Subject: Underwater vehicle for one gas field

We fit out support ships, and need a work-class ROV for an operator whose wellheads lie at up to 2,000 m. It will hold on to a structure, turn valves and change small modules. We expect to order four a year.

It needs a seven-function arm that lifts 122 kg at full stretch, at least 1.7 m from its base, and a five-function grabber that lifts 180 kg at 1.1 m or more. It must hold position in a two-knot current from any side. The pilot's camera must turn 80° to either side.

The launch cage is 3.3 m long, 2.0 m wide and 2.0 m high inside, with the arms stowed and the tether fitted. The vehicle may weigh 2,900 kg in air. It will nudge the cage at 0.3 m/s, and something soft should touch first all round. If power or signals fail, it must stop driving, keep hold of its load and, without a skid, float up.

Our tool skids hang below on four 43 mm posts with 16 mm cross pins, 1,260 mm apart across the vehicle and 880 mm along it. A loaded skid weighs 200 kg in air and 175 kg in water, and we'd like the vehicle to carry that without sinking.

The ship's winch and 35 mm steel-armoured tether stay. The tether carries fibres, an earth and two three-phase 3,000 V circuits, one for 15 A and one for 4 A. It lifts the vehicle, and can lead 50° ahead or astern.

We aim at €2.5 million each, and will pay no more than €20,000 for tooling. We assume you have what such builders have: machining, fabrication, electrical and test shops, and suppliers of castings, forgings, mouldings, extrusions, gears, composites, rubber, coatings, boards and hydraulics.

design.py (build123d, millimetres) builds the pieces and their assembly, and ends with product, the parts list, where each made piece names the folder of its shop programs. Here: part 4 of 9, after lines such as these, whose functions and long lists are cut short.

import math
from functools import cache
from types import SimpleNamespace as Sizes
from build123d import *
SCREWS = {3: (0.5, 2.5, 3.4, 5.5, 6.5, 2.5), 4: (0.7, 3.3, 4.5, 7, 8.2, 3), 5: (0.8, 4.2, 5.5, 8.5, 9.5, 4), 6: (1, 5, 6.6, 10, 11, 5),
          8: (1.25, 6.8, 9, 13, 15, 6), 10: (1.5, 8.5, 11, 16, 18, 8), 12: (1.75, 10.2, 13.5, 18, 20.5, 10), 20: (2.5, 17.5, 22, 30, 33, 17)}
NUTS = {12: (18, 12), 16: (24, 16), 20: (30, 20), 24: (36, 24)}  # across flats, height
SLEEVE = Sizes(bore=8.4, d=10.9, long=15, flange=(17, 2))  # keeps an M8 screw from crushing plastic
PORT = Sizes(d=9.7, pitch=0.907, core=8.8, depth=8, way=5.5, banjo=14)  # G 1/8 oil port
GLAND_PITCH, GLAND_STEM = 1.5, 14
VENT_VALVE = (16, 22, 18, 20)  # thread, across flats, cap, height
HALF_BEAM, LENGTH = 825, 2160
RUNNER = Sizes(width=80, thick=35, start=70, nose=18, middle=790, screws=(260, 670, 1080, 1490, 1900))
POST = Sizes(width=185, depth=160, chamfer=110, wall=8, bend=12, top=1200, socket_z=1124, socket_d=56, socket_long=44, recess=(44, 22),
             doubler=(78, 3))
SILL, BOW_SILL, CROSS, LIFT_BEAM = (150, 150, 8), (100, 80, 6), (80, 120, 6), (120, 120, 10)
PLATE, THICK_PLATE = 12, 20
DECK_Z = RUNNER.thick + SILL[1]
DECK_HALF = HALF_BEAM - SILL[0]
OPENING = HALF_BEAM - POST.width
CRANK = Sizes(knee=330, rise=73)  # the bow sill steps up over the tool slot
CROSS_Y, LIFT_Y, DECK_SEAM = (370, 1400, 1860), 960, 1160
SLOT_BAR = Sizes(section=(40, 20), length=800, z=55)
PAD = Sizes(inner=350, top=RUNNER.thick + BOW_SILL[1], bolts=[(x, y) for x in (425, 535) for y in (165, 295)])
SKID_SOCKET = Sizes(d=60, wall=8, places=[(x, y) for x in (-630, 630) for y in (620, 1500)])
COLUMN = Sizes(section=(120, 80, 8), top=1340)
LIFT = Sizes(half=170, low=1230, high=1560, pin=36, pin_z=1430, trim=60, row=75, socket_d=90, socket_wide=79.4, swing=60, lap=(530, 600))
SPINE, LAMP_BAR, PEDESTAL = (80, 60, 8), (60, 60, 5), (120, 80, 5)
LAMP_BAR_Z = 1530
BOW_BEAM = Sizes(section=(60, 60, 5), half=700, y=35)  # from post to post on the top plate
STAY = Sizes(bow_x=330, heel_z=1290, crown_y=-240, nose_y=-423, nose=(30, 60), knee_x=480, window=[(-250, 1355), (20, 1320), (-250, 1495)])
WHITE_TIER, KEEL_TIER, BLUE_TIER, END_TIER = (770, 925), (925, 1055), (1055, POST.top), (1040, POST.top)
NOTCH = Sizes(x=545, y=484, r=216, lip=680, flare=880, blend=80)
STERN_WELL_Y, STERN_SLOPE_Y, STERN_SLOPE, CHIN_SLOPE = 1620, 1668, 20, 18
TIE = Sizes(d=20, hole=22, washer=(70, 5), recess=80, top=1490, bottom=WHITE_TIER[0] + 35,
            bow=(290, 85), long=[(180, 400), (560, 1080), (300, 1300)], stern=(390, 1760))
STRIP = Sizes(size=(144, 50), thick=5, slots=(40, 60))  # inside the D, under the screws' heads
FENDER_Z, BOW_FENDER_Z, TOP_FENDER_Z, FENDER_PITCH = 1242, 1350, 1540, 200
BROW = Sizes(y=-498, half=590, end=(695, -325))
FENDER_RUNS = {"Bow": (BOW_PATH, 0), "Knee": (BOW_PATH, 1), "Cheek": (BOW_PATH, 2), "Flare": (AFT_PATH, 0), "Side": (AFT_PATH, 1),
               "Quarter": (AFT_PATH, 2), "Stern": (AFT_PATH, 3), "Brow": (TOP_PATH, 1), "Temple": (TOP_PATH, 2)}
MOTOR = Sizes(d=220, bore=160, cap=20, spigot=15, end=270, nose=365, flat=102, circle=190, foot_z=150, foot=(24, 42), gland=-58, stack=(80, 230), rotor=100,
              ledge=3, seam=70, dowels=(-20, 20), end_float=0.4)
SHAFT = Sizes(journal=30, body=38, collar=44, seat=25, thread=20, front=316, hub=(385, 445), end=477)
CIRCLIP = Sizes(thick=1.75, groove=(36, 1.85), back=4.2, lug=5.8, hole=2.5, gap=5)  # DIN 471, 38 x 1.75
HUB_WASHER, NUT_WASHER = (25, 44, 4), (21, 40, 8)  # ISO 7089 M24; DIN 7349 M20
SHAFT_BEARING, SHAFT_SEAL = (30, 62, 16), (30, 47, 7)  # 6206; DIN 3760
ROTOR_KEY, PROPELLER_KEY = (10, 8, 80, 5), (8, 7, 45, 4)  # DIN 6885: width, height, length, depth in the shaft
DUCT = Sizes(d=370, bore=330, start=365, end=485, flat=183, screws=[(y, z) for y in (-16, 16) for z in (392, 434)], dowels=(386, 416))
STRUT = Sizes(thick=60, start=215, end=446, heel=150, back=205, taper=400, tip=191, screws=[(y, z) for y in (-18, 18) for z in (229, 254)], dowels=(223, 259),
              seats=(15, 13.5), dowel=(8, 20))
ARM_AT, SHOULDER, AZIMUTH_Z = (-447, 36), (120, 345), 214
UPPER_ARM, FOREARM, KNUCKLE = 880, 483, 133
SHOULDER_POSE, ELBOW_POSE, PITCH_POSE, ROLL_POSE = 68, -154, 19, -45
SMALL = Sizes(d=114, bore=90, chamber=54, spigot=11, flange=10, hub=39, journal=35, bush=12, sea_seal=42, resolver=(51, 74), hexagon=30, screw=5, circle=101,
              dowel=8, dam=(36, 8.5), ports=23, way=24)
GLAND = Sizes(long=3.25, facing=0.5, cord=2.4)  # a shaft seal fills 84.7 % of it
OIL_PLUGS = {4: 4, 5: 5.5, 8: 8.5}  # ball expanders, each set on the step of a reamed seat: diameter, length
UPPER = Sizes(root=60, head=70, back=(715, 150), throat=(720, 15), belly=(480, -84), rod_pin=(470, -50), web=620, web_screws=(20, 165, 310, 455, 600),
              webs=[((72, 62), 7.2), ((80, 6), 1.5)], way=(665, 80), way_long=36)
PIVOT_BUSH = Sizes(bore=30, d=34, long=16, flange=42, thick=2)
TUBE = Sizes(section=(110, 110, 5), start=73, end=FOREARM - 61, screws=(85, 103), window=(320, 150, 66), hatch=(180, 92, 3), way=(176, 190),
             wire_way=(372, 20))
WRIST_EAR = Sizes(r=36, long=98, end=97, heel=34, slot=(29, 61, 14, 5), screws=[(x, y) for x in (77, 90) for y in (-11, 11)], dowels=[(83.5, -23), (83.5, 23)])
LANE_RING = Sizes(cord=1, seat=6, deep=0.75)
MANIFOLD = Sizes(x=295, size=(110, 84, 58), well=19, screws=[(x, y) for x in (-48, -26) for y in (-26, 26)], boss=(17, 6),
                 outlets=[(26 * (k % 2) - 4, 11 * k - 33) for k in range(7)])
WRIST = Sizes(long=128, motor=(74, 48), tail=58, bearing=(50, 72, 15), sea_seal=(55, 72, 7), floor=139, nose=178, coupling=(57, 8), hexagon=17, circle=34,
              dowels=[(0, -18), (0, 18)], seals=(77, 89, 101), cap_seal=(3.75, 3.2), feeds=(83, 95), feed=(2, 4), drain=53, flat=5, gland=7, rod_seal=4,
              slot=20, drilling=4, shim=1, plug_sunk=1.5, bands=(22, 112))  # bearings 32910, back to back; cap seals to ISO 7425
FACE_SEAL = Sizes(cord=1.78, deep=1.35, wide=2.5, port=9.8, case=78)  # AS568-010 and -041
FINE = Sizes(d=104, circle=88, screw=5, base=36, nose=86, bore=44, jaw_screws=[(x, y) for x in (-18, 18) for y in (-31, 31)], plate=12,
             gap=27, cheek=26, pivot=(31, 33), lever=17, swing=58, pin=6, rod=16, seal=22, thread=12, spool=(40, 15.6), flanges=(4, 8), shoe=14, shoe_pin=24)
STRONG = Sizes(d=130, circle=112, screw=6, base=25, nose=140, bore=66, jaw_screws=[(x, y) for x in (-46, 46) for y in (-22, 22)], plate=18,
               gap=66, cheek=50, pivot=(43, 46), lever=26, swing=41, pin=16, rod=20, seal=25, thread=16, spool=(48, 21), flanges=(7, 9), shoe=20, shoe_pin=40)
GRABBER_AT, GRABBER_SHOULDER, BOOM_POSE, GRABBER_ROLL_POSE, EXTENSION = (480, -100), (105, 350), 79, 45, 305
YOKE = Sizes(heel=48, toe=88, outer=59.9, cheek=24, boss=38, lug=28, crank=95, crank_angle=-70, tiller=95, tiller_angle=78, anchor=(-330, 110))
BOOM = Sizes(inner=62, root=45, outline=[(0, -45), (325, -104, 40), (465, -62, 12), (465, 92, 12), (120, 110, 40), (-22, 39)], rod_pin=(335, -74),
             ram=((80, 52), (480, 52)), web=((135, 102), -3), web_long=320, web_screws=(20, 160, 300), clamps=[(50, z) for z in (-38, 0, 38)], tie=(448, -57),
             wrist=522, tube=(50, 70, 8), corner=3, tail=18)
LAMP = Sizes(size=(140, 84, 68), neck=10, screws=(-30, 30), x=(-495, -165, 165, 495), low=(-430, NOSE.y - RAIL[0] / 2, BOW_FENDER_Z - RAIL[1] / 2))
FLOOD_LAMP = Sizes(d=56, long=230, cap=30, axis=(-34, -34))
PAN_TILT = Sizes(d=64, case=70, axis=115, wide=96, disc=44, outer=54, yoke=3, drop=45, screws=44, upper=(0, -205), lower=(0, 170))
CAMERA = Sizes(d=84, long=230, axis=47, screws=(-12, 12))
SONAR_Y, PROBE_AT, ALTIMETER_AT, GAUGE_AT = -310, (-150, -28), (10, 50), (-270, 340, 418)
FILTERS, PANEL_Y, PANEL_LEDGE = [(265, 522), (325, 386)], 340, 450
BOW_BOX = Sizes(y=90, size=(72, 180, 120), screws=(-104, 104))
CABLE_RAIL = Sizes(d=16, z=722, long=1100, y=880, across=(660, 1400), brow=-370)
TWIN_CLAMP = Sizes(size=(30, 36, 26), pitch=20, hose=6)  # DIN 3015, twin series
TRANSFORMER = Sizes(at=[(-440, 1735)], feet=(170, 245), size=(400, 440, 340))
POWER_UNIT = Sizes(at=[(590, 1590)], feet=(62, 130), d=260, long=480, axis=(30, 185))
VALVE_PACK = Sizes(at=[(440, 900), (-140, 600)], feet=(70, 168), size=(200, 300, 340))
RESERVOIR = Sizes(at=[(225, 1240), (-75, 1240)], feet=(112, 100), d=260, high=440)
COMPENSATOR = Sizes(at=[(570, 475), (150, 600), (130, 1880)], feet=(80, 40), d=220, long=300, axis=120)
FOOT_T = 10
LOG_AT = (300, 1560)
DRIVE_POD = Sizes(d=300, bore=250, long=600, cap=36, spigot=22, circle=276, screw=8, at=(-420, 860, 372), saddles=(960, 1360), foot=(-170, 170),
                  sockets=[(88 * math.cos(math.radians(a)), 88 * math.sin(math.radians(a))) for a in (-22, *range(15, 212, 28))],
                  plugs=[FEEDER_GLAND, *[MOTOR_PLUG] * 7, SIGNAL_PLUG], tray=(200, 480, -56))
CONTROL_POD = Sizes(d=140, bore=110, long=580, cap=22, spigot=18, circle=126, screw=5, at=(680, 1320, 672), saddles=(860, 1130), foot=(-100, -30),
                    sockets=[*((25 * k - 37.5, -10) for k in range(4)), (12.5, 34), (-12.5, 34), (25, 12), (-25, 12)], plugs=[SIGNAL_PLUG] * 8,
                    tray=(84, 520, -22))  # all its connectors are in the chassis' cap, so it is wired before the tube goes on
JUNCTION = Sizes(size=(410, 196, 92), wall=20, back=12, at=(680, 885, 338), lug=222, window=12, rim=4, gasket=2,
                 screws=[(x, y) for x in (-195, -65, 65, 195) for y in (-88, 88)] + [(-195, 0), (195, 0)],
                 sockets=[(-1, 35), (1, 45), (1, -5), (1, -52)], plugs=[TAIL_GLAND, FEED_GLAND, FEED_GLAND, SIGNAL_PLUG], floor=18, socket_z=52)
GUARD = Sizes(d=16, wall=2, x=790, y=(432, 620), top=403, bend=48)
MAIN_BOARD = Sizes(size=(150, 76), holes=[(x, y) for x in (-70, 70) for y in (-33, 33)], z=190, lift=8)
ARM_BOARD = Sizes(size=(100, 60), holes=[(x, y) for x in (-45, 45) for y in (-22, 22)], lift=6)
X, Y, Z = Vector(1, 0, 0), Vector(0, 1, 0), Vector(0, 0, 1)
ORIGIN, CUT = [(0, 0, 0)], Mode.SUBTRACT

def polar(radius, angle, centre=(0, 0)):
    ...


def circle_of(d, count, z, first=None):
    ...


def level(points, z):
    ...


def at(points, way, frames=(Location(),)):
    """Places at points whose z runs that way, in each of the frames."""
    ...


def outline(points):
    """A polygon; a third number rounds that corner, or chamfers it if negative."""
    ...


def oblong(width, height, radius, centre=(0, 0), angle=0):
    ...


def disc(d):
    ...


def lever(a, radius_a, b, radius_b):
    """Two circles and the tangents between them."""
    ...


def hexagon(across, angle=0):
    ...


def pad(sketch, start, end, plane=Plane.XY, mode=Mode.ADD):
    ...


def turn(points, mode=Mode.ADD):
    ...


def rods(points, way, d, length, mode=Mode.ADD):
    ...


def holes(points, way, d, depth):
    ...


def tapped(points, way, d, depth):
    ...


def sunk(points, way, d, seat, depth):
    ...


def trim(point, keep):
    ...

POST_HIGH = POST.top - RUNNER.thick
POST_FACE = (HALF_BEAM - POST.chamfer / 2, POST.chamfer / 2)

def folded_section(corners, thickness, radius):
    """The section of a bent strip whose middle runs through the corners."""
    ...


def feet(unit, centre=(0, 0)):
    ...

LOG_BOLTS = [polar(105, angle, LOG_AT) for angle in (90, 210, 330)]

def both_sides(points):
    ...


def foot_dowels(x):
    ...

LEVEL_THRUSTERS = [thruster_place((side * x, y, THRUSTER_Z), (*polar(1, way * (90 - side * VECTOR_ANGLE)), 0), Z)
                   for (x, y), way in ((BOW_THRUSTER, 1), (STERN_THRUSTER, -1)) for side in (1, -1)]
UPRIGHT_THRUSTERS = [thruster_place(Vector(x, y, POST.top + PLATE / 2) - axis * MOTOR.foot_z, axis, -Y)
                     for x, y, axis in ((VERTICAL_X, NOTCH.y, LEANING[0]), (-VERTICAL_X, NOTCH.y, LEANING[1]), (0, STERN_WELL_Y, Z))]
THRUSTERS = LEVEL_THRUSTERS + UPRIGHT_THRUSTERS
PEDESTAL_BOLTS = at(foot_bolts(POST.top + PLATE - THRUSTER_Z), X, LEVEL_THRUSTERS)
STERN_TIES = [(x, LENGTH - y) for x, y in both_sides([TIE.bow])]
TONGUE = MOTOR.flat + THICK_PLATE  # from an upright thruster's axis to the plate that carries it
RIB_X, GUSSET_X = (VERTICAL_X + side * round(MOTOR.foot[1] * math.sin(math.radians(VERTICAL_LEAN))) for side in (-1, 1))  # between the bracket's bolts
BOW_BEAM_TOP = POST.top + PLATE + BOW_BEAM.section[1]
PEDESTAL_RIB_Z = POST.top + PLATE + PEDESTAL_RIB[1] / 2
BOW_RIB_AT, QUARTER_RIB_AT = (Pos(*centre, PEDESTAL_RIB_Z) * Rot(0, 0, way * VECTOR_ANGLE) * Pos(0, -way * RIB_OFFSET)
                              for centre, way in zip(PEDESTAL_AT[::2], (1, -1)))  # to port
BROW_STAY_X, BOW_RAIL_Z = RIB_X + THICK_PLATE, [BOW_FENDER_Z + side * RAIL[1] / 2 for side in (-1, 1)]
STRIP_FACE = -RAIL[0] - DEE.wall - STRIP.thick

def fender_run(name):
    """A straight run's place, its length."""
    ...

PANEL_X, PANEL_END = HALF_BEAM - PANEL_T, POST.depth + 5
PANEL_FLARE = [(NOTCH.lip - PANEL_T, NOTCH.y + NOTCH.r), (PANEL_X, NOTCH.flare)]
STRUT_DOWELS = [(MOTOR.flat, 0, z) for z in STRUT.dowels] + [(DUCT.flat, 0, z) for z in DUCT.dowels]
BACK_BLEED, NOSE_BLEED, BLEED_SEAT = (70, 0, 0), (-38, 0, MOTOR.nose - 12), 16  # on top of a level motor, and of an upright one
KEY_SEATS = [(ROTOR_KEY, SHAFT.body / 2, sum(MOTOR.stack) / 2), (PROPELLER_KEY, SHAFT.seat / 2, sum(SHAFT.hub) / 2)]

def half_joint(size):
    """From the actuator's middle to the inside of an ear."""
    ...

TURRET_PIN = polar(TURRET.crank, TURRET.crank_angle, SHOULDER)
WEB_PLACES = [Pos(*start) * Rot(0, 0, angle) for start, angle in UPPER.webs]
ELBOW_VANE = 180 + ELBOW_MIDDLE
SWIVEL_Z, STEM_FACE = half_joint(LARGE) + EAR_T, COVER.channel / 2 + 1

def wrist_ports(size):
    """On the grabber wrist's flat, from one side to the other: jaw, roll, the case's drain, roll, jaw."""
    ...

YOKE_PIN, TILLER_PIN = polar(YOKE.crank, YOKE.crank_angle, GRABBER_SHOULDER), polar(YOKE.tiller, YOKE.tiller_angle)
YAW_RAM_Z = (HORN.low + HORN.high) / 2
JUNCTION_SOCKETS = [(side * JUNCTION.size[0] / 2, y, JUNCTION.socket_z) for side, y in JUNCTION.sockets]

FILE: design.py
@cache
def make_guard_rail():
    high = GUARD.top - DECK_Z
    with BuildPart() as piece:
        with BuildLine() as path:
            FilletPolyline((0, 0), (0, high), (GUARD.y[1] - GUARD.y[0], high), (GUARD.y[1] - GUARD.y[0], 0), radius=GUARD.bend)
        with BuildSketch(Plane.XZ):
            Circle(GUARD.d / 2)
            Circle(GUARD.d / 2 - GUARD.wall, mode=CUT)
        sweep(path=path.wire())
    return piece.part


PANEL_CLAMPS = [(433 + 37 * k, PANEL_Y + PLATE / 2, PANEL_LEDGE) for k in range(6)]
FILTER_SCREWS = [(x + step, PANEL_Y + PLATE, z) for x, z in FILTERS for step in (-60, 95)]


@cache
def make_filter_panel():
    with BuildPart() as piece:
        pad(outline([(150, DECK_Z), (OPENING, DECK_Z), (OPENING, PANEL_LEDGE), (402, PANEL_LEDGE, 10), (392, 575, 20), (150, 575, 20)]), -PANEL_Y - PLATE,
            -PANEL_Y, Plane.XZ)
        pad(oblong(200, 90, 30, (300, 275)), -PANEL_Y - PLATE, -PANEL_Y, Plane.XZ, CUT)
        holes(FILTER_SCREWS, -Y, SCREWS[8][2], PLATE)
        tapped(PANEL_CLAMPS, -Z, 6, 16)
    return piece.part


@cache
def make_gauge_stand():
    with BuildPart() as piece:
        pad(outline(both_sides([(25, DECK_Z - GAUGE_AT[2]), (25, 30, 20)])), -PLATE, 0)
        holes(ORIGIN, -Z, 20, PLATE)
    return piece.part


CAMERA_YOKE = [(side * (PAN_TILT.outer + PAN_TILT.yoke / 2), y)
               for side, y in ((-1, 22), (-1, -PAN_TILT.drop - PAN_TILT.yoke / 2), (1, -PAN_TILT.drop - PAN_TILT.yoke / 2), (1, 22))]
YOKE_WIDE = 44
CAMERA_YOKE_SCREWS = [[(side * (PAN_TILT.outer + PAN_TILT.yoke), 0, YOKE_WIDE / 2 + z) for z in (-13, 13)] for side in (-1, 1)]
CAMERA_SCREWS = [(0, -PAN_TILT.drop, YOKE_WIDE / 2 + z) for z in CAMERA.screws]


@cache
def make_camera_yoke():
    with BuildPart() as piece:
        pad(folded_section(CAMERA_YOKE, PAN_TILT.yoke, 4), 0, YOKE_WIDE)
        holes(CAMERA_YOKE_SCREWS[0], X, SCREWS[5][2], 3 * PAN_TILT.outer)
        holes(CAMERA_SCREWS, -Y, SCREWS[5][2], PAN_TILT.yoke)
    return piece.part


TETHER_CONE = Sizes(base=56, neck=37, z=(85, 145), top=285, window=(30, 24, 66), stiffener=(52, 40, 130))


@cache
def make_tether_socket():
    """The tether's armour is potted into a cone, which the load draws into this taper. Its core leaves the cone's base, and passes out by a window."""
    radius, cone, (wide, low, high) = LIFT.socket_d / 2, TETHER_CONE, TETHER_CONE.window
    with BuildPart() as piece:
        turn([(cone.base / 2, -42, -1), (radius, -42, -3), (radius, cone.z[1] - 40), (27, cone.z[1], -1), (cone.neck / 2, cone.z[1]), (cone.base / 2, cone.z[0])])
        holes([(-radius, 0, 0)], X, LIFT.pin + 0.4, LIFT.socket_d)
        pad(lever((0, low + wide / 2), wide / 2, (0, high), wide / 2), -radius, radius, Plane.XZ, CUT)
        for side in (-1, 1):
            trim((side * LIFT.socket_wide / 2, 0, 0), -side * X)
    return piece.part


# Units that are bought

def foot_plate(unit):
    pad(oblong(2 * unit.feet[0] + 30, 2 * unit.feet[1] + 30, 10), 0, FOOT_T)
    holes(level(feet(unit), 0), Z, SCREWS[10][2], FOOT_T)


@cache
def make_tether_cone():
    cone = TETHER_CONE
    with BuildPart() as piece:
        turn([(0, cone.z[0]), (cone.base / 2, cone.z[0]), (cone.neck / 2, cone.z[1]), (cone.neck / 2, cone.top), (0, cone.top)])
    return piece.part


@cache
def make_bend_stiffener():
    (foot, tip, long), bore, low = TETHER_CONE.stiffener, TETHER_CONE.neck / 2 + 0.05, TETHER_CONE.z[1]
    with BuildPart() as piece:
        turn([(bore, low), (foot / 2, low), (tip / 2, low + long), (bore, low + long)])
    return piece.part


@cache
def make_transformer():
    width, length, height = TRANSFORMER.size
    with BuildPart() as piece:
        foot_plate(TRANSFORMER)
        pad(oblong(width, length, 25), 0, height)
        pad(oblong(width + 30, length + 30, 30), height - 30, height)
        pad(oblong(220, 130, 16, (0, height / 2)), -length / 2 - 14, -length / 2, Plane.XZ)  # the lid over its output fuses
    return piece.part


@cache
def make_pump_motor():
    (x, z), half = POWER_UNIT.axis, POWER_UNIT.long / 2
    with BuildPart() as piece:
        foot_plate(POWER_UNIT)
        pad(oblong(70, 200, 10, (10, 0)), 0, z)
        rods([(x, -half, z)], Y, POWER_UNIT.d - 12, POWER_UNIT.long)
        rods([(x, y, z) for y in (-half, -110, 95, half - 24)], Y, POWER_UNIT.d, 24)
        fillet(piece.faces().sort_by(Axis.Y)[0].edges(), 18)
        holes(PUMP_SCREWS, -Y, 12, 64)
        holes([(x, half, z)], -Y, 42.1, POWER_UNIT.long - 30)
        holes([(x, half - 90, z)], -Y, 130, 300)
    return piece.part


@cache
def make_pump_motor_rotor():
    """Its z runs from the motor's flange into the pump."""
    with BuildPart() as piece:
        rods(ORIGIN, -Z, 42, POWER_UNIT.long - 30.1)
        rods([(0, 0, -90.1)], -Z, 128, 299.8)
        pad(hexagon(26.9), 0, 32)
    return piece.part


@cache
def make_pump_rotor():
    with BuildPart() as piece:
        rods([(0, 0, 0.1)], Z, 69.9, 33.8)
        pad(hexagon(27), 0, 34, mode=CUT)
    return piece.part


PUMP_SCREWS = [(POWER_UNIT.axis[0] + 50, POWER_UNIT.long / 2 + 40, POWER_UNIT.axis[1] + z) for z in (-68, 68)]
ACCUMULATOR_AT = (45, POWER_UNIT.long / 2 + 105, 140)


@cache
def make_pump():
    (x, z), half = POWER_UNIT.axis, POWER_UNIT.long / 2
    with BuildPart() as piece:
        rods([(x, half, z)], Y, 200, 40)
        pad(oblong(130, 175, 14, (-20, half + 105)), z - 80, z + 95)
        pad(oblong(110, 110, 8, (-20, half + 70)), z + 95, z + 140)
        holes(PUMP_SCREWS, -Y, SCREWS[12][2], 40)
        holes([(x, half, z)], Y, 70, 34)
        holes([ACCUMULATOR_AT], -X, 20, 16)
    return piece.part


@cache
def make_pump_accumulator():
    with BuildPart() as piece:
        turn([(0, -14), (10, -14), (10, 0), (25, 0), (25, 30), (48, 30, 10), (48, 105, 16), (0, 105)])
    return piece.part


@cache
def make_valve_pack():
    width, length, height = VALVE_PACK.size
    with BuildPart() as piece:
        foot_plate(VALVE_PACK)
        pad(oblong(width - 60, length, 4), 0, height)
        for side in (-1, 1):  # ribbed, oil-filled covers over the solenoids
            pad(oblong(length - 20, height - 40, 20, (0, height / 2 + 10)), side * (width / 2 - 30), side * width / 2, Plane.YZ)
            for z in range(70, height - 30, 45):
                pad(oblong(length - 120, 22, 10, (0, z)), side * (width / 2 - 5), side * width / 2, Plane.YZ, CUT)
    return piece.part


@cache
def make_reservoir():
    radius = RESERVOIR.d / 2
    with BuildPart() as piece:
        foot_plate(RESERVOIR)
        turn([(0, 0), (radius - 8, 0), (radius - 8, 200), (radius, 200), (radius, 230), (radius - 8, 230), (radius - 8, RESERVOIR.high, 30),
              (20, RESERVOIR.high),
              (20, RESERVOIR.high + 60), (0, RESERVOIR.high + 60)])
    return piece.part


@cache
def make_compensator():
    half, axis = COMPENSATOR.long / 2, COMPENSATOR.axis + 25
    with BuildPart() as piece:
        foot_plate(COMPENSATOR)
        pad(oblong(110, 60, 8), 0, axis)
        for d, start, end in ((COMPENSATOR.d - 40, -half, half - 10), (COMPENSATOR.d, half - 60, half - 30), (COMPENSATOR.d - 90, 0, half)):
            rods([(start, 0, axis)], X, d, end - start)
        rods([(half - 30, *polar(COMPENSATOR.d / 2 - 10, 45 * k + 22.5, (0, axis))) for k in range(8)], X, SCREWS[8][3], 8)
        pad(Pos(0, axis) * (disc(COMPENSATOR.d - 120) - disc(COMPENSATOR.d - 170)), half - 5, half, Plane.YZ, CUT)
    return piece.part


@cache
def make_oil_filter():
    with BuildPart() as piece:
        rods([(-125, -50, 0)], X, 76, 200)
        rods([(x, -50, 0) for x in (-70, 40)], X, 86, 20)
        rods([(x + 10, -94, -18) for x in (-70, 40)], Z, 14, 36)  # the bands' screws
        pad(oblong(50, 92, 6, (95, -46)), -46, 46)
        pad(oblong(20, 30, 0, (-60, -15)), -15, 15)
        holes([(x, 0, 0) for x in (-60, 95)], -Y, 8, 16)
    return piece.part


@cache
def make_gauge():
    with BuildPart() as piece:
        turn([(0, -PLATE), (10, -PLATE), (10, 0), (50, 0), (50, 44, -2), (44, 44), (44, 40), (0, 40)])
    return piece.part


@cache
def make_gauge_dial():
    with BuildPart() as piece:
        rods([(0, 0, 40)], Z, 88, 2)
    return piece.part


@cache
def make_lamp():
    width, depth, height = LAMP.size
    with BuildPart() as piece:
        pad(oblong(84, 24, 6), -LAMP.neck, 0)
        pad(outline([(-16, -LAMP.neck, 22), (depth - 16, -LAMP.neck, 33), (depth - 16, -LAMP.neck - height, 33), (-16, -LAMP.neck - height, 22)]),
            -width / 2, width / 2, Plane.YZ)
        pad(oblong(20, height - 16, 0, (-14, -LAMP.neck - height / 2)), 4 - width / 2, width / 2 - 4, Plane.YZ, CUT)
        holes([(x, 0, 0) for x in LAMP.screws], -Z, 6, 14)
    return piece.part


@cache
def make_lamp_lens():
    width, _, height = LAMP.size
    with BuildPart() as piece:
        pad(outline([(-4, -LAMP.neck - 8), (-20, -LAMP.neck - 8, 14), (-20, 8 - LAMP.neck - height, 14), (-4, 8 - LAMP.neck - height)]), 4 - width / 2,
            width / 2 - 4, Plane.YZ)
    return piece.part


@cache
def make_flood_lamp():
    (y, z), half = FLOOD_LAMP.axis, FLOOD_LAMP.long / 2
    with BuildPart() as piece:
        rods([(-half, y, z)], X, FLOOD_LAMP.d, FLOOD_LAMP.long)
        rods([(half, y, z)], -X, FLOOD_LAMP.d + 4, FLOOD_LAMP.cap)
        pad(oblong(90, 24, 4, (0, -3)), -62, -20)
        rods([(x, 0, -20) for x in LAMP.screws], Z, 11.5, 20)
        sunk([(x, 0, -2 * FLOOD_LAMP.d) for x in LAMP.screws], Z, 6, 2 * FLOOD_LAMP.d - 38, 2 * FLOOD_LAMP.d)
    return piece.part


@cache
def make_pan_case():
    with BuildPart() as piece:
        pad(oblong(PAN_TILT.d, 2 * PAN_TILT.screws + 20, 10), -8, 0)
        rods(ORIGIN, -Z, PAN_TILT.d - 2, PAN_TILT.case)
        holes([(0, 0, -PAN_TILT.case)], Z, 24, 40)
        holes([(0, side * PAN_TILT.screws, 0) for side in (-1, 1)], -Z, SCREWS[6][2], 8)
    return piece.part


@cache
def make_pan_head():
    with BuildPart() as piece:
        rods([(0, 0, -PAN_TILT.axis)], Z, 23.9, PAN_TILT.axis - PAN_TILT.case + 39.9)
        rods([(0, 0, -PAN_TILT.axis)], Z, 48, PAN_TILT.axis - PAN_TILT.case - 0.1)
        rods([(-PAN_TILT.wide / 2 + 4, 0, -PAN_TILT.axis)], X, PAN_TILT.d, PAN_TILT.wide - 8)
        holes([(-PAN_TILT.wide / 2, 0, -PAN_TILT.axis)], X, 20, PAN_TILT.wide)
    return piece.part


@cache
def make_tilt_shaft():
    with BuildPart() as piece:
        rods([(-PAN_TILT.outer, 0, 0)], X, 19.9, 2 * PAN_TILT.outer)
        for side in (-1, 1):
            rods([(side * PAN_TILT.outer, 0, 0)], -side * X, PAN_TILT.disc, 9.9)
            holes([(side * PAN_TILT.outer, y, 0) for y in (-13, 13)], -side * X, 5, 9)
    return piece.part


@cache
def make_camera():
    radius, half = CAMERA.d / 2, CAMERA.long / 2
    with BuildPart() as piece:
        turn([(0, -half), (radius - 4, -half, -4), (radius - 4, half - 36), (radius + 6, half - 36), (radius + 6, half, -3), (radius - 8, half),
              (radius - 10, half - 6), (0, half - 6)])
        pad(oblong(30, 16, 0, (0, CAMERA.axis - 8)), -22, 22)
        holes([(0, CAMERA.axis, z) for z in CAMERA.screws], -Y, 5, 10)
    return piece.part


@cache
def make_sonar():
    with BuildPart() as piece:
        pad(lever((0, -56), 14, (0, 56), 14), 0, 8)
        turn([(0, 0), (44, 0), (44, 40), (48, 40), (48, 100, 40), (0, 100)])
        holes([(0, y, 0) for y in (-56, 56)], Z, SCREWS[6][2], 8)
    return piece.part


@cache
def make_bow_box():
    with BuildPart() as piece:
        pad(oblong(30, 2 * BOW_BOX.screws[1] + 20, 6), -8, 0)
        pad(oblong(*BOW_BOX.size[:2], 4), -BOW_BOX.size[2], 0)
        holes([(0, y, 0) for y in BOW_BOX.screws], -Z, SCREWS[6][2], 8)
    return piece.part


@cache
def make_depth_probe():
    with BuildPart() as piece:
        turn([(0, PLATE), (6, PLATE), (6, 0), (28, 0), (28, -150), (22, -150), (22, -185, -4), (0, -185)])
    return piece.part


@cache
def make_altimeter():
    with BuildPart() as piece:
        pad(oblong(124, 60, 10), -8, 0)
        pad(oblong(76, 76, 12), -56, 0)
        holes([(x, 0, 0) for x in (-50, 50)], -Z, SCREWS[6][2], 8)
    return piece.part


@cache
def make_doppler_log():
    with BuildPart() as piece:
        turn([(0, 0), (118, 0), (118, -8), (88, -8), (88, -115, -25), (0, -115)])
        holes([(x - LOG_AT[0], y - LOG_AT[1], 0) for x, y in LOG_BOLTS], -Z, SCREWS[10][2], 8)
    return piece.part


def ingot(unit):
    with BuildPart() as piece:
        pad(oblong(*unit.size[:2], 15), -unit.size[2], 0)
        sunk([(x, 0, -unit.size[2]) for x in unit.screws], Z, 10, unit.size[2] - 2 * FOOT_T, unit.size[2])
    return piece.part


NIPPLE_HIGH = 6


@cache
def make_banjo():
    """Its hose leaves toward +x."""
    with BuildPart() as piece:
        pad(oblong(PORT.banjo, PORT.banjo, 3), 0, PORT.banjo - 2)
        pad(hexagon(12), PORT.banjo - 2, PORT.banjo + 2)
        rods(ORIGIN, -Z, PORT.d, PORT.depth - 1)
    return piece.part


def nipple(thread, length, bore):
    with BuildPart() as piece:
        pad(hexagon(12), 0, NIPPLE_HIGH)
        rods(ORIGIN, -Z, thread, length)
        holes([(0, 0, -length)], Z, bore, length + NIPPLE_HIGH)
    return piece.part


@cache
def make_hose_clamp():
    long, wide, high = TWIN_CLAMP.size
    with BuildPart() as piece:
        pad(oblong(long, wide, 2), 0, high)
        holes([(-long / 2, side * TWIN_CLAMP.pitch / 2, high / 2) for side in (-1, 1)], X, TWIN_CLAMP.hose, long)
        holes(ORIGIN, Z, SCREWS[6][2], high)
    return piece.part


def connector(size):
    thread, body, end, long = size
    with BuildPart() as piece:
        pad(hexagon(body), 0, 10)
        turn([(0, -GLAND_STEM), (thread / 2, -GLAND_STEM), (thread / 2, 10), (body / 2 - 0.2, 10), (body / 2 - 0.2, long - 16), (end / 2, long), (0, long)])
    return piece.part


@cache
def make_pod_vent_valve():
    thread, across, cap, high = VENT_VALVE
    with BuildPart() as piece:
        pad(hexagon(across), 0, high / 2)
        turn([(0, -GLAND_STEM), (thread / 2, -GLAND_STEM), (thread / 2, 0), (cap / 2, 0), (cap / 2, high, -1), (0, high)])
        holes(ORIGIN, -Z, thread / 2, GLAND_STEM)
    return piece.part


# Standard parts


def cap_screw(d, length):
    with BuildPart() as piece:
        turn([(0, -length), (d / 2, -length, -0.1 * d), (d / 2, 0), (SCREWS[d][3] / 2, 0), (SCREWS[d][3] / 2, d, -0.09 * d), (0, d)])
        pad(hexagon(SCREWS[d][5]), 0.45 * d, d, mode=CUT)
    return piece.part


def button_screw(d, length):
    with BuildPart() as piece:
        turn([(0, -length), (d / 2, -length), (d / 2, 0), (0.88 * d + 0.28 * (d < 6), 0), (0.88 * d + 0.28 * (d < 6), 0.1 * d), (0.7 * d, 0.38 * d),
              (0.4 * d, 0.55 * d), (0, 0.55 * d)])
        pad(hexagon(0.62 * d), 0.2 * d, d, mode=CUT)
    return piece.part


def hex_bolt(d, length):
    with BuildPart() as piece:
        rods(ORIGIN, -Z, d, length)
        pad(hexagon(SCREWS[d][3]), 0, 0.64 * d)
    return piece.part


def oil_plug(d):
    """A sleeve that its ball has swelled into the seat's wall."""
    radius, long = d / 2 + 0.01, OIL_PLUGS[d]
    with BuildPart() as piece:
        turn([(0, -long), (radius - 0.3, -long), (radius, 1 - long), (radius, 0), (0.7 * radius, 0), (0.7 * radius, -0.3 * d), (0, -0.3 * d)])
        with Locations((0, 0, -0.45 * d)):
            Sphere(0.38 * d)
    return piece.part


def lock_nut(d):
    with BuildPart() as piece:
        pad(hexagon(NUTS[d][0]), 0, 0.75 * NUTS[d][1])
        rods(ORIGIN, Z, 0.94 * NUTS[d][0], NUTS[d][1])
        holes(ORIGIN, Z, d, NUTS[d][1])
    return piece.part


@cache
def make_circlip():
    inner = CIRCLIP.groove[0] / 2
    with BuildPart() as piece:
        with BuildSketch():
            with Locations((0, 0.2 * CIRCLIP.back)):
                Circle(inner + 0.8 * CIRCLIP.back)
            Rectangle(3 * CIRCLIP.gap, inner + CIRCLIP.lug, align=(Align.CENTER, Align.MAX))
            Circle(inner, mode=CUT)
            Rectangle(CIRCLIP.gap, 2 * inner, align=(Align.CENTER, Align.MAX), mode=CUT)
        extrude(amount=CIRCLIP.thick)
        holes([(side * CIRCLIP.gap, CIRCLIP.hole - inner - CIRCLIP.lug, 0) for side in (-1, 1)], Z, CIRCLIP.hole, CIRCLIP.thick)
    return piece.part


def ring(bore, d, wide):
    with BuildPart() as piece:
        rods(ORIGIN, Z, d, wide)
        holes(ORIGIN, Z, bore, wide)
    return piece.part


def raceway(bore, d, wide, taper, gap=0):
    """Where a bearing's outer ring meets the balls or rollers; these are drawn as one with the inner ring"""
    shares = [(0.45, 0), (0.8, 1)] if taper else [(0.35, 0), (0.35, 0.25), (0.7, 0.25), (0.7, 0.75), (0.35, 0.75), (0.35, 1)]
    return [((bore + up * (d - bore)) / 2 + gap, wide * along + gap * (0 < along < 1) * (1 if along > 0.5 else -1)) for up, along in shares]


def inner_ring(bore, d, wide, taper=False):
    with BuildPart() as piece:
        turn([(bore / 2, 0), *raceway(bore, d, wide, taper), (bore / 2, wide)])
    return piece.part


def outer_ring(bore, d, wide, taper=False):
    with BuildPart() as piece:
        turn([(d / 2, 0), (d / 2, wide), *raceway(bore, d, wide, taper, 0.05)[::-1]])
    return piece.part


def o_ring(sealed, cord):
    """It lies on the floor of its groove, and is squeezed by the bore that it seals."""
    with BuildPart() as piece:
        Torus(sealed / 2 - 0.3 * cord, cord / 2)
    return piece.part


def face_ring(d, cord=FACE_SEAL.cord):
    with BuildPart() as piece:
        Torus(d / 2, cord / 2)
    return piece.part


def shaft_seal(size):
    """An O-ring that presses its PTFE facing onto the hub, so that no oil passes round the vane's root."""
    with BuildPart() as piece:
        add(ring(size.journal + 0.06, size.hub, GLAND.facing))
        with Locations((0, 0, GLAND.facing + GLAND.cord / 2 - 0.05)):
            Torus((size.journal + size.hub) / 4, GLAND.cord / 2)
    return piece.part


@cache
def make_lane_ring():
    return face_ring(LANE_RING.seat - LANE_RING.cord, LANE_RING.cord)


def dowel(d, length):
    radius = d / 2 + 0.006  # m6
    with BuildPart() as piece:
        turn([(0, 0), (radius, 0, -0.1 * d), (radius, length, -0.1 * d), (0, length)])
    return piece.part


def pull_dowel(d, length):
    """Its outer end is tapped for an extractor."""
    with BuildPart() as piece:
        add(dowel(d, length))
        holes([(0, 0, length)], -Z, SCREWS[6][1], d)
    return piece.part


def threaded_rod(d, length):
    with BuildPart() as piece:
        rods(ORIGIN, -Z, d, length)
    return piece.part


def standoff(length):
    with BuildPart() as piece:
        pad(hexagon(5.5), 0, length)
        rods(ORIGIN, -Z, 3, 5)
        holes([(0, 0, length)], -Z, 3, 5)
    return piece.part


@cache
def make_limiter_sleeve():
    with BuildPart() as piece:
        turn([(SLEEVE.bore / 2, 0), (SLEEVE.d / 2, 0), (SLEEVE.d / 2, SLEEVE.long), (SLEEVE.flange[0] / 2, SLEEVE.long),
              *((d / 2, SLEEVE.long + SLEEVE.flange[1]) for d in (SLEEVE.flange[0], SLEEVE.bore))])
    return piece.part


@cache
def make_pivot_bush():
    bush = PIVOT_BUSH
    with BuildPart() as piece:
        turn([(bush.bore / 2 + 0.02, bush.thick), (bush.flange / 2, bush.thick), (bush.flange / 2, 0), (bush.d / 2, 0), (bush.d / 2, bush.thick - bush.long),
              (bush.bore / 2 + 0.02, bush.thick - bush.long)])
    return piece.part



HERE, END_FOR_END, OVER = Location(), Pos(0, LENGTH) * Rot(0, 0, 180), Rot(180, 0, 0)
ARM = Pos(*ARM_AT) * Rot(0, 0, -90)
ARM_SIDE = ARM * Rot(90, 0, 0)
UPPER_AT = ARM_SIDE * Pos(*SHOULDER) * Rot(0, 0, SHOULDER_POSE)
FORE_AT = UPPER_AT * Pos(UPPER_ARM, 0) * Rot(0, 0, ELBOW_POSE)
KNUCKLE_AT = FORE_AT * Pos(FOREARM, 0) * Rot(0, 0, PITCH_POSE)
YAW_AT = KNUCKLE_AT * Pos(KNUCKLE, 0) * Rot(90, 0, 0)
GRABBER = Pos(*GRABBER_AT) * Rot(0, 0, -90)
GRABBER_SIDE = GRABBER * Rot(90, 0, 0)
BOOM_AT = GRABBER_SIDE * Pos(*GRABBER_SHOULDER) * Rot(0, 0, BOOM_POSE)
ARM_FOOT_AT = ARM * Rot(0, 0, 180)
LARGE_HOUSINGS = [ARM_FOOT_AT * Pos(0, 0, AZIMUTH_Z), FORE_AT]
LARGE_SHAFTS = [ARM * Pos(0, 0, AZIMUTH_Z), UPPER_AT * Pos(UPPER_ARM, 0) * Rot(0, 0, ELBOW_VANE)]
SMALL_HOUSINGS = [FORE_AT * Pos(FOREARM, 0) * Rot(0, 0, 180), YAW_AT * Rot(0, 0, 180)]
SMALL_SHAFTS = [KNUCKLE_AT, YAW_AT]
WRISTS = [frame * Plane((reach, 0, 0), x_dir=Z, z_dir=X).location for frame, reach in ((YAW_AT, WRIST_EAR.long), (BOOM_AT, BOOM.wrist))]
ROLLS = [frame * Rot(0, 0, angle) for frame, angle in zip(WRISTS, (ROLL_POSE, GRABBER_ROLL_POSE))]
JAWS = [frame * Pos(0, 0, WRIST.nose) for frame in ROLLS]
JAW_PIVOTS, CLAW_PIVOTS = ([jaw * Rot(0, 0, angle) * Rot(90, 0, 0) * Pos(*size.pivot) for angle in (0, 180)] for jaw, size in zip(JAWS, (FINE, STRONG)))
BACK_WEB_AT, ELBOW_COVER_AT = UPPER_AT * WEB_PLACES[0], FORE_AT * OVER * Pos(0, 0, SWIVEL_Z)

MANIFOLD_AT = FORE_AT * Pos(MANIFOLD.x, 0, TUBE.section[0] / 2 - TUBE.section[2])
ARM_BOARD_AT = MANIFOLD_AT * OVER * Pos(0, 0, MANIFOLD.size[2] + ARM_BOARD.lift)
DRIVE_POD_AT, CONTROL_POD_AT = Plane(DRIVE_POD.at, x_dir=-X, z_dir=Y).location, Plane(CONTROL_POD.at, x_dir=X, z_dir=-Y).location
MAIN_BOARD_AT = CONTROL_POD_AT * Plane((0, CONTROL_POD.tray[2] + MAIN_BOARD.lift, MAIN_BOARD.z), x_dir=Z, z_dir=Y).location
JUNCTION_AT = Plane(JUNCTION.at, x_dir=Y, z_dir=X).location
DRIVE_SOCKETS, CONTROL_SOCKETS = (at(level(pod.sockets, -pod.cap), -Z, [frame]) for pod, frame in ((DRIVE_POD, DRIVE_POD_AT), (CONTROL_POD, CONTROL_POD_AT)))
TERMINATION_SOCKETS = [at([p], (p[0], 0, 0), [JUNCTION_AT])[0] for p in JUNCTION_SOCKETS]
PANS = [Pos(*PAN_TILT.upper, LAMP_BAR_Z - SPINE[1] / 2), Pos(*PAN_TILT.lower, DECK_Z) * Rot(0, 180, 0)]
TILTS = [frame * Pos(0, 0, -PAN_TILT.axis) for frame in PANS]
YOKES = [frame * Rot(90, 0, 0) * Pos(0, 0, -YOKE_WIDE / 2) for frame in TILTS]
LAMPS = [Pos(x, BROW.y + LAMP_BAR[0] / 2 + 8, LAMP_BAR_Z - LAMP_BAR[1] / 2) for x in LAMP.x]
UNDER_DECK, BOW_SILL_AT = DECK_Z - PLATE, Pos(0, BOW_SILL[0] / 2, RUNNER.thick + BOW_SILL[1] / 2)
TIE_ENDS = [(x, y, low) for points, low in (([TIE.bow], END_TIER[0]), ([TIE.stern], BLUE_TIER[0]), (TIE.long, TIE.bottom)) for x, y in both_sides(points)]
WINDOW_Z = JUNCTION.size[2] + 0.85 * JUNCTION.gasket  # the gasket is squeezed
TIE_SEATS = at([(x, y, TIE.top) for x, y, _ in TIE_ENDS], Z) + at(TIE_ENDS + level(STERN_TIES, END_TIER[0]), -Z)


def within(frames, *places):
    return [frame * place for frame in frames for place in places]


def both_faces(frames, z=0.0):
    """At that height on both sides of each frame's middle plane, facing outward."""
    return within(frames, Pos(0, 0, z), OVER * Pos(0, 0, z))


def one_face(frames, z, faces):
    """As both_faces, but in each frame only the upper (0) or the lower (1) one."""
    return [both_faces([frame], z)[face] for frame, face in zip(frames, faces)]


def either_side(place, z):
    """A port piece, and the same piece turned over to starboard about its own mid-height."""
    return [place, Pos(0, 0, 2 * z) * Rot(0, 180, 0) * place]


def mirrored(place):
    plane = Plane(place)
    flip = [Vector(-v.X, v.Y, v.Z) for v in (plane.origin, plane.x_dir, -plane.z_dir)]
    return Plane(*flip).location


def fender_places(name):
    place = fender_run(name).place
    return [place] if name in ("Stern", "Brow") else [place, mirrored(place)]


def strip_places(name, frame):
    run = fender_run(name)
    middles = run.screws if run.screws[1] - run.screws[0] > STRIP.size[0] else [run.long / 2]
    return [frame * Plane((x, STRIP_FACE, 0), X, Y).location for x in middles]


def panel_places(start, end):
    way = Vector(*end) - Vector(*start)
    return either_side(Plane((*start, sum(BLUE_TIER) / 2), x_dir=way, z_dir=way.cross(Z)).location, sum(BLUE_TIER) / 2)


def on_deck(unit, z=DECK_Z):
    return [Pos(x, y, z) for x, y in unit.at]


def ram_places(frame, base, rod):
    """Barrel and rod of a cylinder between two pins in a frame's plane."""
    heading = Rot(0, 0, math.degrees(math.atan2(rod[1] - base[1], rod[0] - base[0])))
    return [frame * Pos(*base) * heading, frame * Pos(*rod) * heading]


def swung(point, angle, pivot):
    return polar(math.hypot(*point), angle + math.degrees(math.atan2(point[1], point[0])), pivot)


def wrist_banjos(frame, size, leans):
    """Their hoses lead back along the arm."""
    return [frame * Plane(point, -Z, -Y).location * Rot(0, 0, lean) for point, lean in zip(wrist_ports(size), leans)]


def lane_rings(points, way, frame):
    """O-rings on the floors of their seats, in a face that looks that way."""
    return within(at(points, way, [frame]), Pos(0, 0, LANE_RING.cord / 2 - LANE_RING.deep))


BOOM_WEB_AT = BOOM_AT * Pos(*BOOM.web[0]) * Rot(0, 0, BOOM.web[1])
PORTED_EARS = one_face(SMALL_SHAFTS, half_joint(SMALL), (1, 0))
SHOULDER_RAM_AT = ram_places(ARM_SIDE, TURRET_PIN, swung(UPPER.rod_pin, SHOULDER_POSE, SHOULDER))
BOOM_RAM_AT = ram_places(GRABBER_SIDE, YOKE_PIN, swung(BOOM.rod_pin, BOOM_POSE, GRABBER_SHOULDER))
YAW_RAM_AT = ram_places(GRABBER * Pos(0, 0, YAW_RAM_Z), YOKE.anchor, TILLER_PIN)
EXTENSION_RAM_AT = ram_places(BOOM_AT, *BOOM.ram)

# Where the copies of each piece lie
PLACES = {}
PLACES["Post shell"] = within([HERE, END_FOR_END], Pos(0, 0, RUNNER.thick))
PLACES["Post shell mirrored"] = within([HERE, END_FOR_END], Pos(0, 0, RUNNER.thick))
PLACES["Post back"] = [end * place for place in either_side(Pos(0, 0, RUNNER.thick), RUNNER.thick + POST_HIGH / 2) for end in (HERE, END_FOR_END)]
PLACES["Lashing socket"] = [end * at([(side * (POST_FACE[0] + 1), POST_FACE[1] - 1, POST.socket_z)], (side, -1, 0))[0] for side in (1, -1)
                            for end in (HERE, END_FOR_END)]
PLACES["Lashing doubler"] = [end * at([(side * POST_FACE[0], POST_FACE[1], POST.socket_z)], (side, -1, 0))[0] for side in (1, -1)
                             for end in (HERE, END_FOR_END)]
PLACES["Side sill"] = within([HERE, END_FOR_END], Pos(DECK_HALF + SILL[0] / 2, LENGTH / 2, DECK_Z - SILL[1] / 2) * Rot(0, 0, 90))
PLACES["Stern sill"] = [Pos(0, LENGTH - SILL[0] / 2, DECK_Z - SILL[1] / 2)]
PLACES["Cross member"] = [Pos(0, y, UNDER_DECK - CROSS[1] / 2) for y in CROSS_Y]
PLACES["Lift beam"] = [Pos(0, LIFT_Y, UNDER_DECK - LIFT_BEAM[1] / 2)]
PLACES["Bow sill end"] = within([BOW_SILL_AT, BOW_SILL_AT * Rot(0, 0, 180)], Pos(-CRANK.knee, 0))
PLACES["Bow sill ramp"] = within([BOW_SILL_AT, BOW_SILL_AT * Rot(0, 0, 180)], Pos(CRANK.rise / 2 - CRANK.knee, 0, CRANK.rise / 2) * Rot(0, -45, 0))
PLACES["Bow sill bridge"] = [BOW_SILL_AT * Pos(0, 0, CRANK.rise)]
PLACES["Slot bar"] = [Pos(0, BOW_SILL[0] + SLOT_BAR.section[0] / 2, SLOT_BAR.z)]
PLACES["Arm pad"] = either_side(Pos(0, 0, PAD.top - THICK_PLATE / 2), PAD.top - THICK_PLATE / 2)
PLACES["Sill gusset"] = within([HERE, END_FOR_END], *(Plane((side * (HALF_BEAM - 1.5 * POST.wall), POST.depth, DECK_Z), Y, X).location for side in (1, -1)))
PLACES["Fore deck"] = [Pos(0, 0, UNDER_DECK)]
PLACES["Aft deck"] = [Pos(0, 0, UNDER_DECK)]
PLACES["Skid socket"] = [Pos(x, y, UNDER_DECK - CROSS[1]) for x, y in SKID_SOCKET.places]
PLACES["Lift column"] = [Plane((0, LIFT_Y, DECK_Z), Z, X).location]
PLACES["Lift cheek"] = [Plane((x, LIFT_Y, 0), Y, X).location for x in (COLUMN.section[1] / 2, -COLUMN.section[1] / 2 - THICK_PLATE)]
PLACES["Fore top plate"] = [Pos(0, 0, POST.top)]
PLACES["Aft top plate"] = [Pos(0, 0, POST.top)]
PLACES["Pedestal"] = within(LEVEL_THRUSTERS, Pos(0, 0, MOTOR.foot_z) * Rot(90, 0, 0))
PLACES["Pedestal foot"] = LEVEL_THRUSTERS
PLACES["Thruster bracket"] = UPRIGHT_THRUSTERS
PLACES["Side rib"] = [Plane((side * RIB_X, NOTCH.y - TONGUE, POST.top + PLATE), -Y, -X).location for side in (1, -1)]
PLACES["Stern rib"] = [Plane((0, STERN_WELL_Y - TONGUE, POST.top + PLATE), -Y, -X).location]
PLACES["Bracket gusset"] = [Plane((x, y - TONGUE, POST.top), -Y, X).location for x, y in ((GUSSET_X, NOTCH.y), (-GUSSET_X, NOTCH.y), (0, STERN_WELL_Y))]
PLACES["Bow beam"] = [Pos(0, BOW_BEAM.y, BOW_BEAM_TOP - BOW_BEAM.section[1] / 2)]
PLACES["Bow rib"] = either_side(BOW_RIB_AT, PEDESTAL_RIB_Z)
PLACES["Quarter rib"] = either_side(QUARTER_RIB_AT, PEDESTAL_RIB_Z)
PLACES["Brow stay"] = [Plane((side * BROW_STAY_X, 0, 0), Y, X).location for side in (1, -1)]
PLACES["Bow stay"] = [Plane((side * STAY.bow_x, 0, 0), Y, X).location for side in (1, -1)]
PLACES["Brow knee"] = either_side(Pos(0, 0, TOP_FENDER_Z + PLATE / 2), TOP_FENDER_Z + PLATE / 2)
PLACES["Spine"] = [Pos(0, 0, LAMP_BAR_Z) * Rot(0, 0, 90)]
PLACES["Spine prop"] = [Plane((side * (SPINE[0] + PLATE) / 2, BOW_BEAM.y, BOW_BEAM_TOP), Z, X).location for side in (1, -1)]
PLACES["Cable rail"] = at([(side * (COLUMN.section[1] + CABLE_RAIL.d) / 2, CABLE_RAIL.y, CABLE_RAIL.z) for side in (1, -1)],
                          Y) + at([(0, y, CABLE_RAIL.z + CABLE_RAIL.d)
                                   for y in CABLE_RAIL.across] + [(0, CABLE_RAIL.brow, LAMP_BAR_Z - (SPINE[1] + CABLE_RAIL.d) / 2)], X)
PLACES["Lamp bar"] = [Pos(0, BROW.y + LAMP_BAR[0] / 2, LAMP_BAR_Z)]
PLACES["Termination bracket"] = [JUNCTION_AT]
PLACES["Filter panel"] = [HERE]
PLACES["Gauge stand"] = [Plane(GAUGE_AT, X, -Y).location]
PLACES["Guard rail"] = [Plane((GUARD.x, GUARD.y[0], DECK_Z), Y, X).location]
PLACES["Bow rail"] = fender_places("Bow")
PLACES["Bow fender"] = fender_places("Bow")
PLACES["Knee rail"] = fender_places("Knee")[:1]
PLACES["Knee fender"] = fender_places("Knee")[:1]
PLACES["Knee rail mirrored"] = fender_places("Knee")[1:]
PLACES["Knee fender mirrored"] = fender_places("Knee")[1:]
PLACES["Cheek rail"] = fender_places("Cheek")
PLACES["Cheek fender"] = fender_places("Cheek")
PLACES["Flare rail"] = fender_places("Flare")
PLACES["Flare fender"] = fender_places("Flare")
PLACES["Side rail"] = fender_places("Side")
PLACES["Side fender"] = fender_places("Side")
PLACES["Quarter rail"] = fender_places("Quarter")
PLACES["Quarter fender"] = fender_places("Quarter")
PLACES["Stern rail"] = fender_places("Stern")
PLACES["Stern fender"] = fender_places("Stern")
PLACES["Brow rail"] = fender_places("Brow")
PLACES["Brow fender"] = fender_places("Brow")
PLACES["Temple rail"] = fender_places("Temple")
PLACES["Temple fender"] = fender_places("Temple")
PLACES["Fender strip"] = [place for name in FENDER_RUNS for frame in fender_places(name) for place in strip_places(name, frame)]
PLACES["Fender tip"] = within(fender_places("Temple"), Pos(fender_run("Temple").long, 0))
PLACES["Fender screw"] = [p for name in FENDER_RUNS for p in at([(x, STRIP_FACE, 0) for x in fender_run(name).screws], -Y, fender_places(name))]
PLACES["Lashing plug"] = within(PLACES["Lashing socket"], Pos(0, 0, -POST.recess[1]))
PLACES["Runner"] = [Pos(side * RUNNER.middle, LENGTH / 2) * Rot(0, 0, 90) for side in (1, -1)]
PLACES["Runner sleeve"] = at([(side * RUNNER.middle, y, RUNNER.thick) for side in (1, -1) for y in RUNNER.screws], -Z)
PLACES["Runner screw"] = within(PLACES["Runner sleeve"], Pos(0, 0, SLEEVE.long + SLEEVE.flange[1]))
PLACES["Bow top foam"] = [HERE]
PLACES["Aft top foam"] = [HERE]
PLACES["Chin foam"] = [HERE]
PLACES["Fender foam"] = [HERE]
PLACES["Bow top foam mirrored"] = [HERE]
PLACES["Aft top foam mirrored"] = [HERE]
PLACES["Chin foam mirrored"] = [HERE]
PLACES["Fender foam mirrored"] = [HERE]
PLACES["Panel foam"] = either_side(HERE, sum(BLUE_TIER) / 2)
PLACES["End foam"] = [HERE, END_FOR_END]
PLACES["Keel foam"] = [HERE]
PLACES["Keel foam mirrored"] = [HERE]
PLACES["White foam"] = either_side(HERE, sum(WHITE_TIER) / 2)
PLACES["Side panel"] = panel_places(PANEL_FLARE[1], (PANEL_X, LENGTH))
PLACES["Flare panel"] = panel_places(*PANEL_FLARE)
PLACES["Cheek panel"] = panel_places((PANEL_X, PANEL_END), (PANEL_X, LENGTH))
PLACES["Short tie rod"] = [Pos(x, y, TIE.top + 30) for x, y, _ in TIE_ENDS[:4]]
PLACES["Long tie rod"] = [Pos(x, y, TIE.top + 30) for x, y, _ in TIE_ENDS[4:]]
PLACES["Foam washer"] = TIE_SEATS
PLACES["Tie nut"] = within(TIE_SEATS[:-2], Pos(0, 0, TIE.washer[1]))
PLACES["Stern foam bolt"] = within(TIE_SEATS[-2:], Pos(0, 0, TIE.washer[1]))
PLACES["Motor housing"] = THRUSTERS
PLACES["Motor back cap"] = THRUSTERS
PLACES["Motor nose"] = THRUSTERS
PLACES["Propeller shaft"] = THRUSTERS
PLACES["Propeller"] = within(THRUSTERS, Pos(0, 0, sum(SHAFT.hub) / 2))
PLACES["Duct"] = THRUSTERS
PLACES["Duct strut"] = THRUSTERS
PLACES["Stator"] = THRUSTERS
PLACES["Rotor"] = THRUSTERS
PLACES["Rotor key"] = within(THRUSTERS, Pos(SHAFT.body / 2 - ROTOR_KEY[3], 0, KEY_SEATS[0][2]))
PLACES["Rotor circlip"] = within(THRUSTERS, Pos(0, 0, MOTOR.stack[0] - CIRCLIP.thick))
PLACES["Propeller key"] = within(THRUSTERS, Pos(SHAFT.seat / 2 - PROPELLER_KEY[3], 0, KEY_SEATS[1][2]))
PLACES["Shaft bearing inner ring"] = within(THRUSTERS, Pos(0, 0, MOTOR.cap + MOTOR.spigot) * OVER, Pos(0, 0, SHAFT.front))
PLACES["Shaft bearing outer ring"] = within(THRUSTERS, Pos(0, 0, MOTOR.cap + MOTOR.spigot) * OVER, Pos(0, 0, SHAFT.front))
PLACES["Shaft seal"] = within(THRUSTERS, Pos(0, 0, MOTOR.nose - SHAFT_SEAL[2] - 1))
PLACES["Motor O-ring"] = within(THRUSTERS, Pos(0, 0, MOTOR.cap + MOTOR.spigot / 2), Pos(0, 0, MOTOR.end - MOTOR.spigot / 2) * OVER)
PLACES["Motor cap screw"] = within(THRUSTERS, *at(circle_of(MOTOR.circle, 4, 9), -Z), *at(circle_of(MOTOR.circle, 4, MOTOR.end + MOTOR.cap - 9), Z))
PLACES["Bleed screw"] = within(THRUSTERS, Pos(BACK_BLEED) * OVER, Pos(NOSE_BLEED))
PLACES["Motor dowel"] = at(foot_dowels(MOTOR.flat - 11), X, THRUSTERS)
PLACES["Hub washer"] = within(THRUSTERS, Pos(0, 0, SHAFT.hub[0] - HUB_WASHER[2]))
PLACES["Propeller washer"] = within(THRUSTERS, Pos(0, 0, SHAFT.hub[1]))
PLACES["Propeller nut"] = within(THRUSTERS, Pos(0, 0, SHAFT.hub[1] + NUT_WASHER[2]))
PLACES["Strut dowel"] = within(at(STRUT_DOWELS, -X, THRUSTERS), Pos(0, 0, -STRUT.dowel[1] / 2))
PLACES["Strut screw"] = at([(STRUT.heel - STRUT.seats[0], y, z) for y, z in STRUT.screws], X, THRUSTERS)
PLACES["Duct screw"] = at([(STRUT.back - STRUT.seats[1], y, z) for y, z in DUCT.screws], X, THRUSTERS)
PLACES["Pedestal bolt"] = PEDESTAL_BOLTS
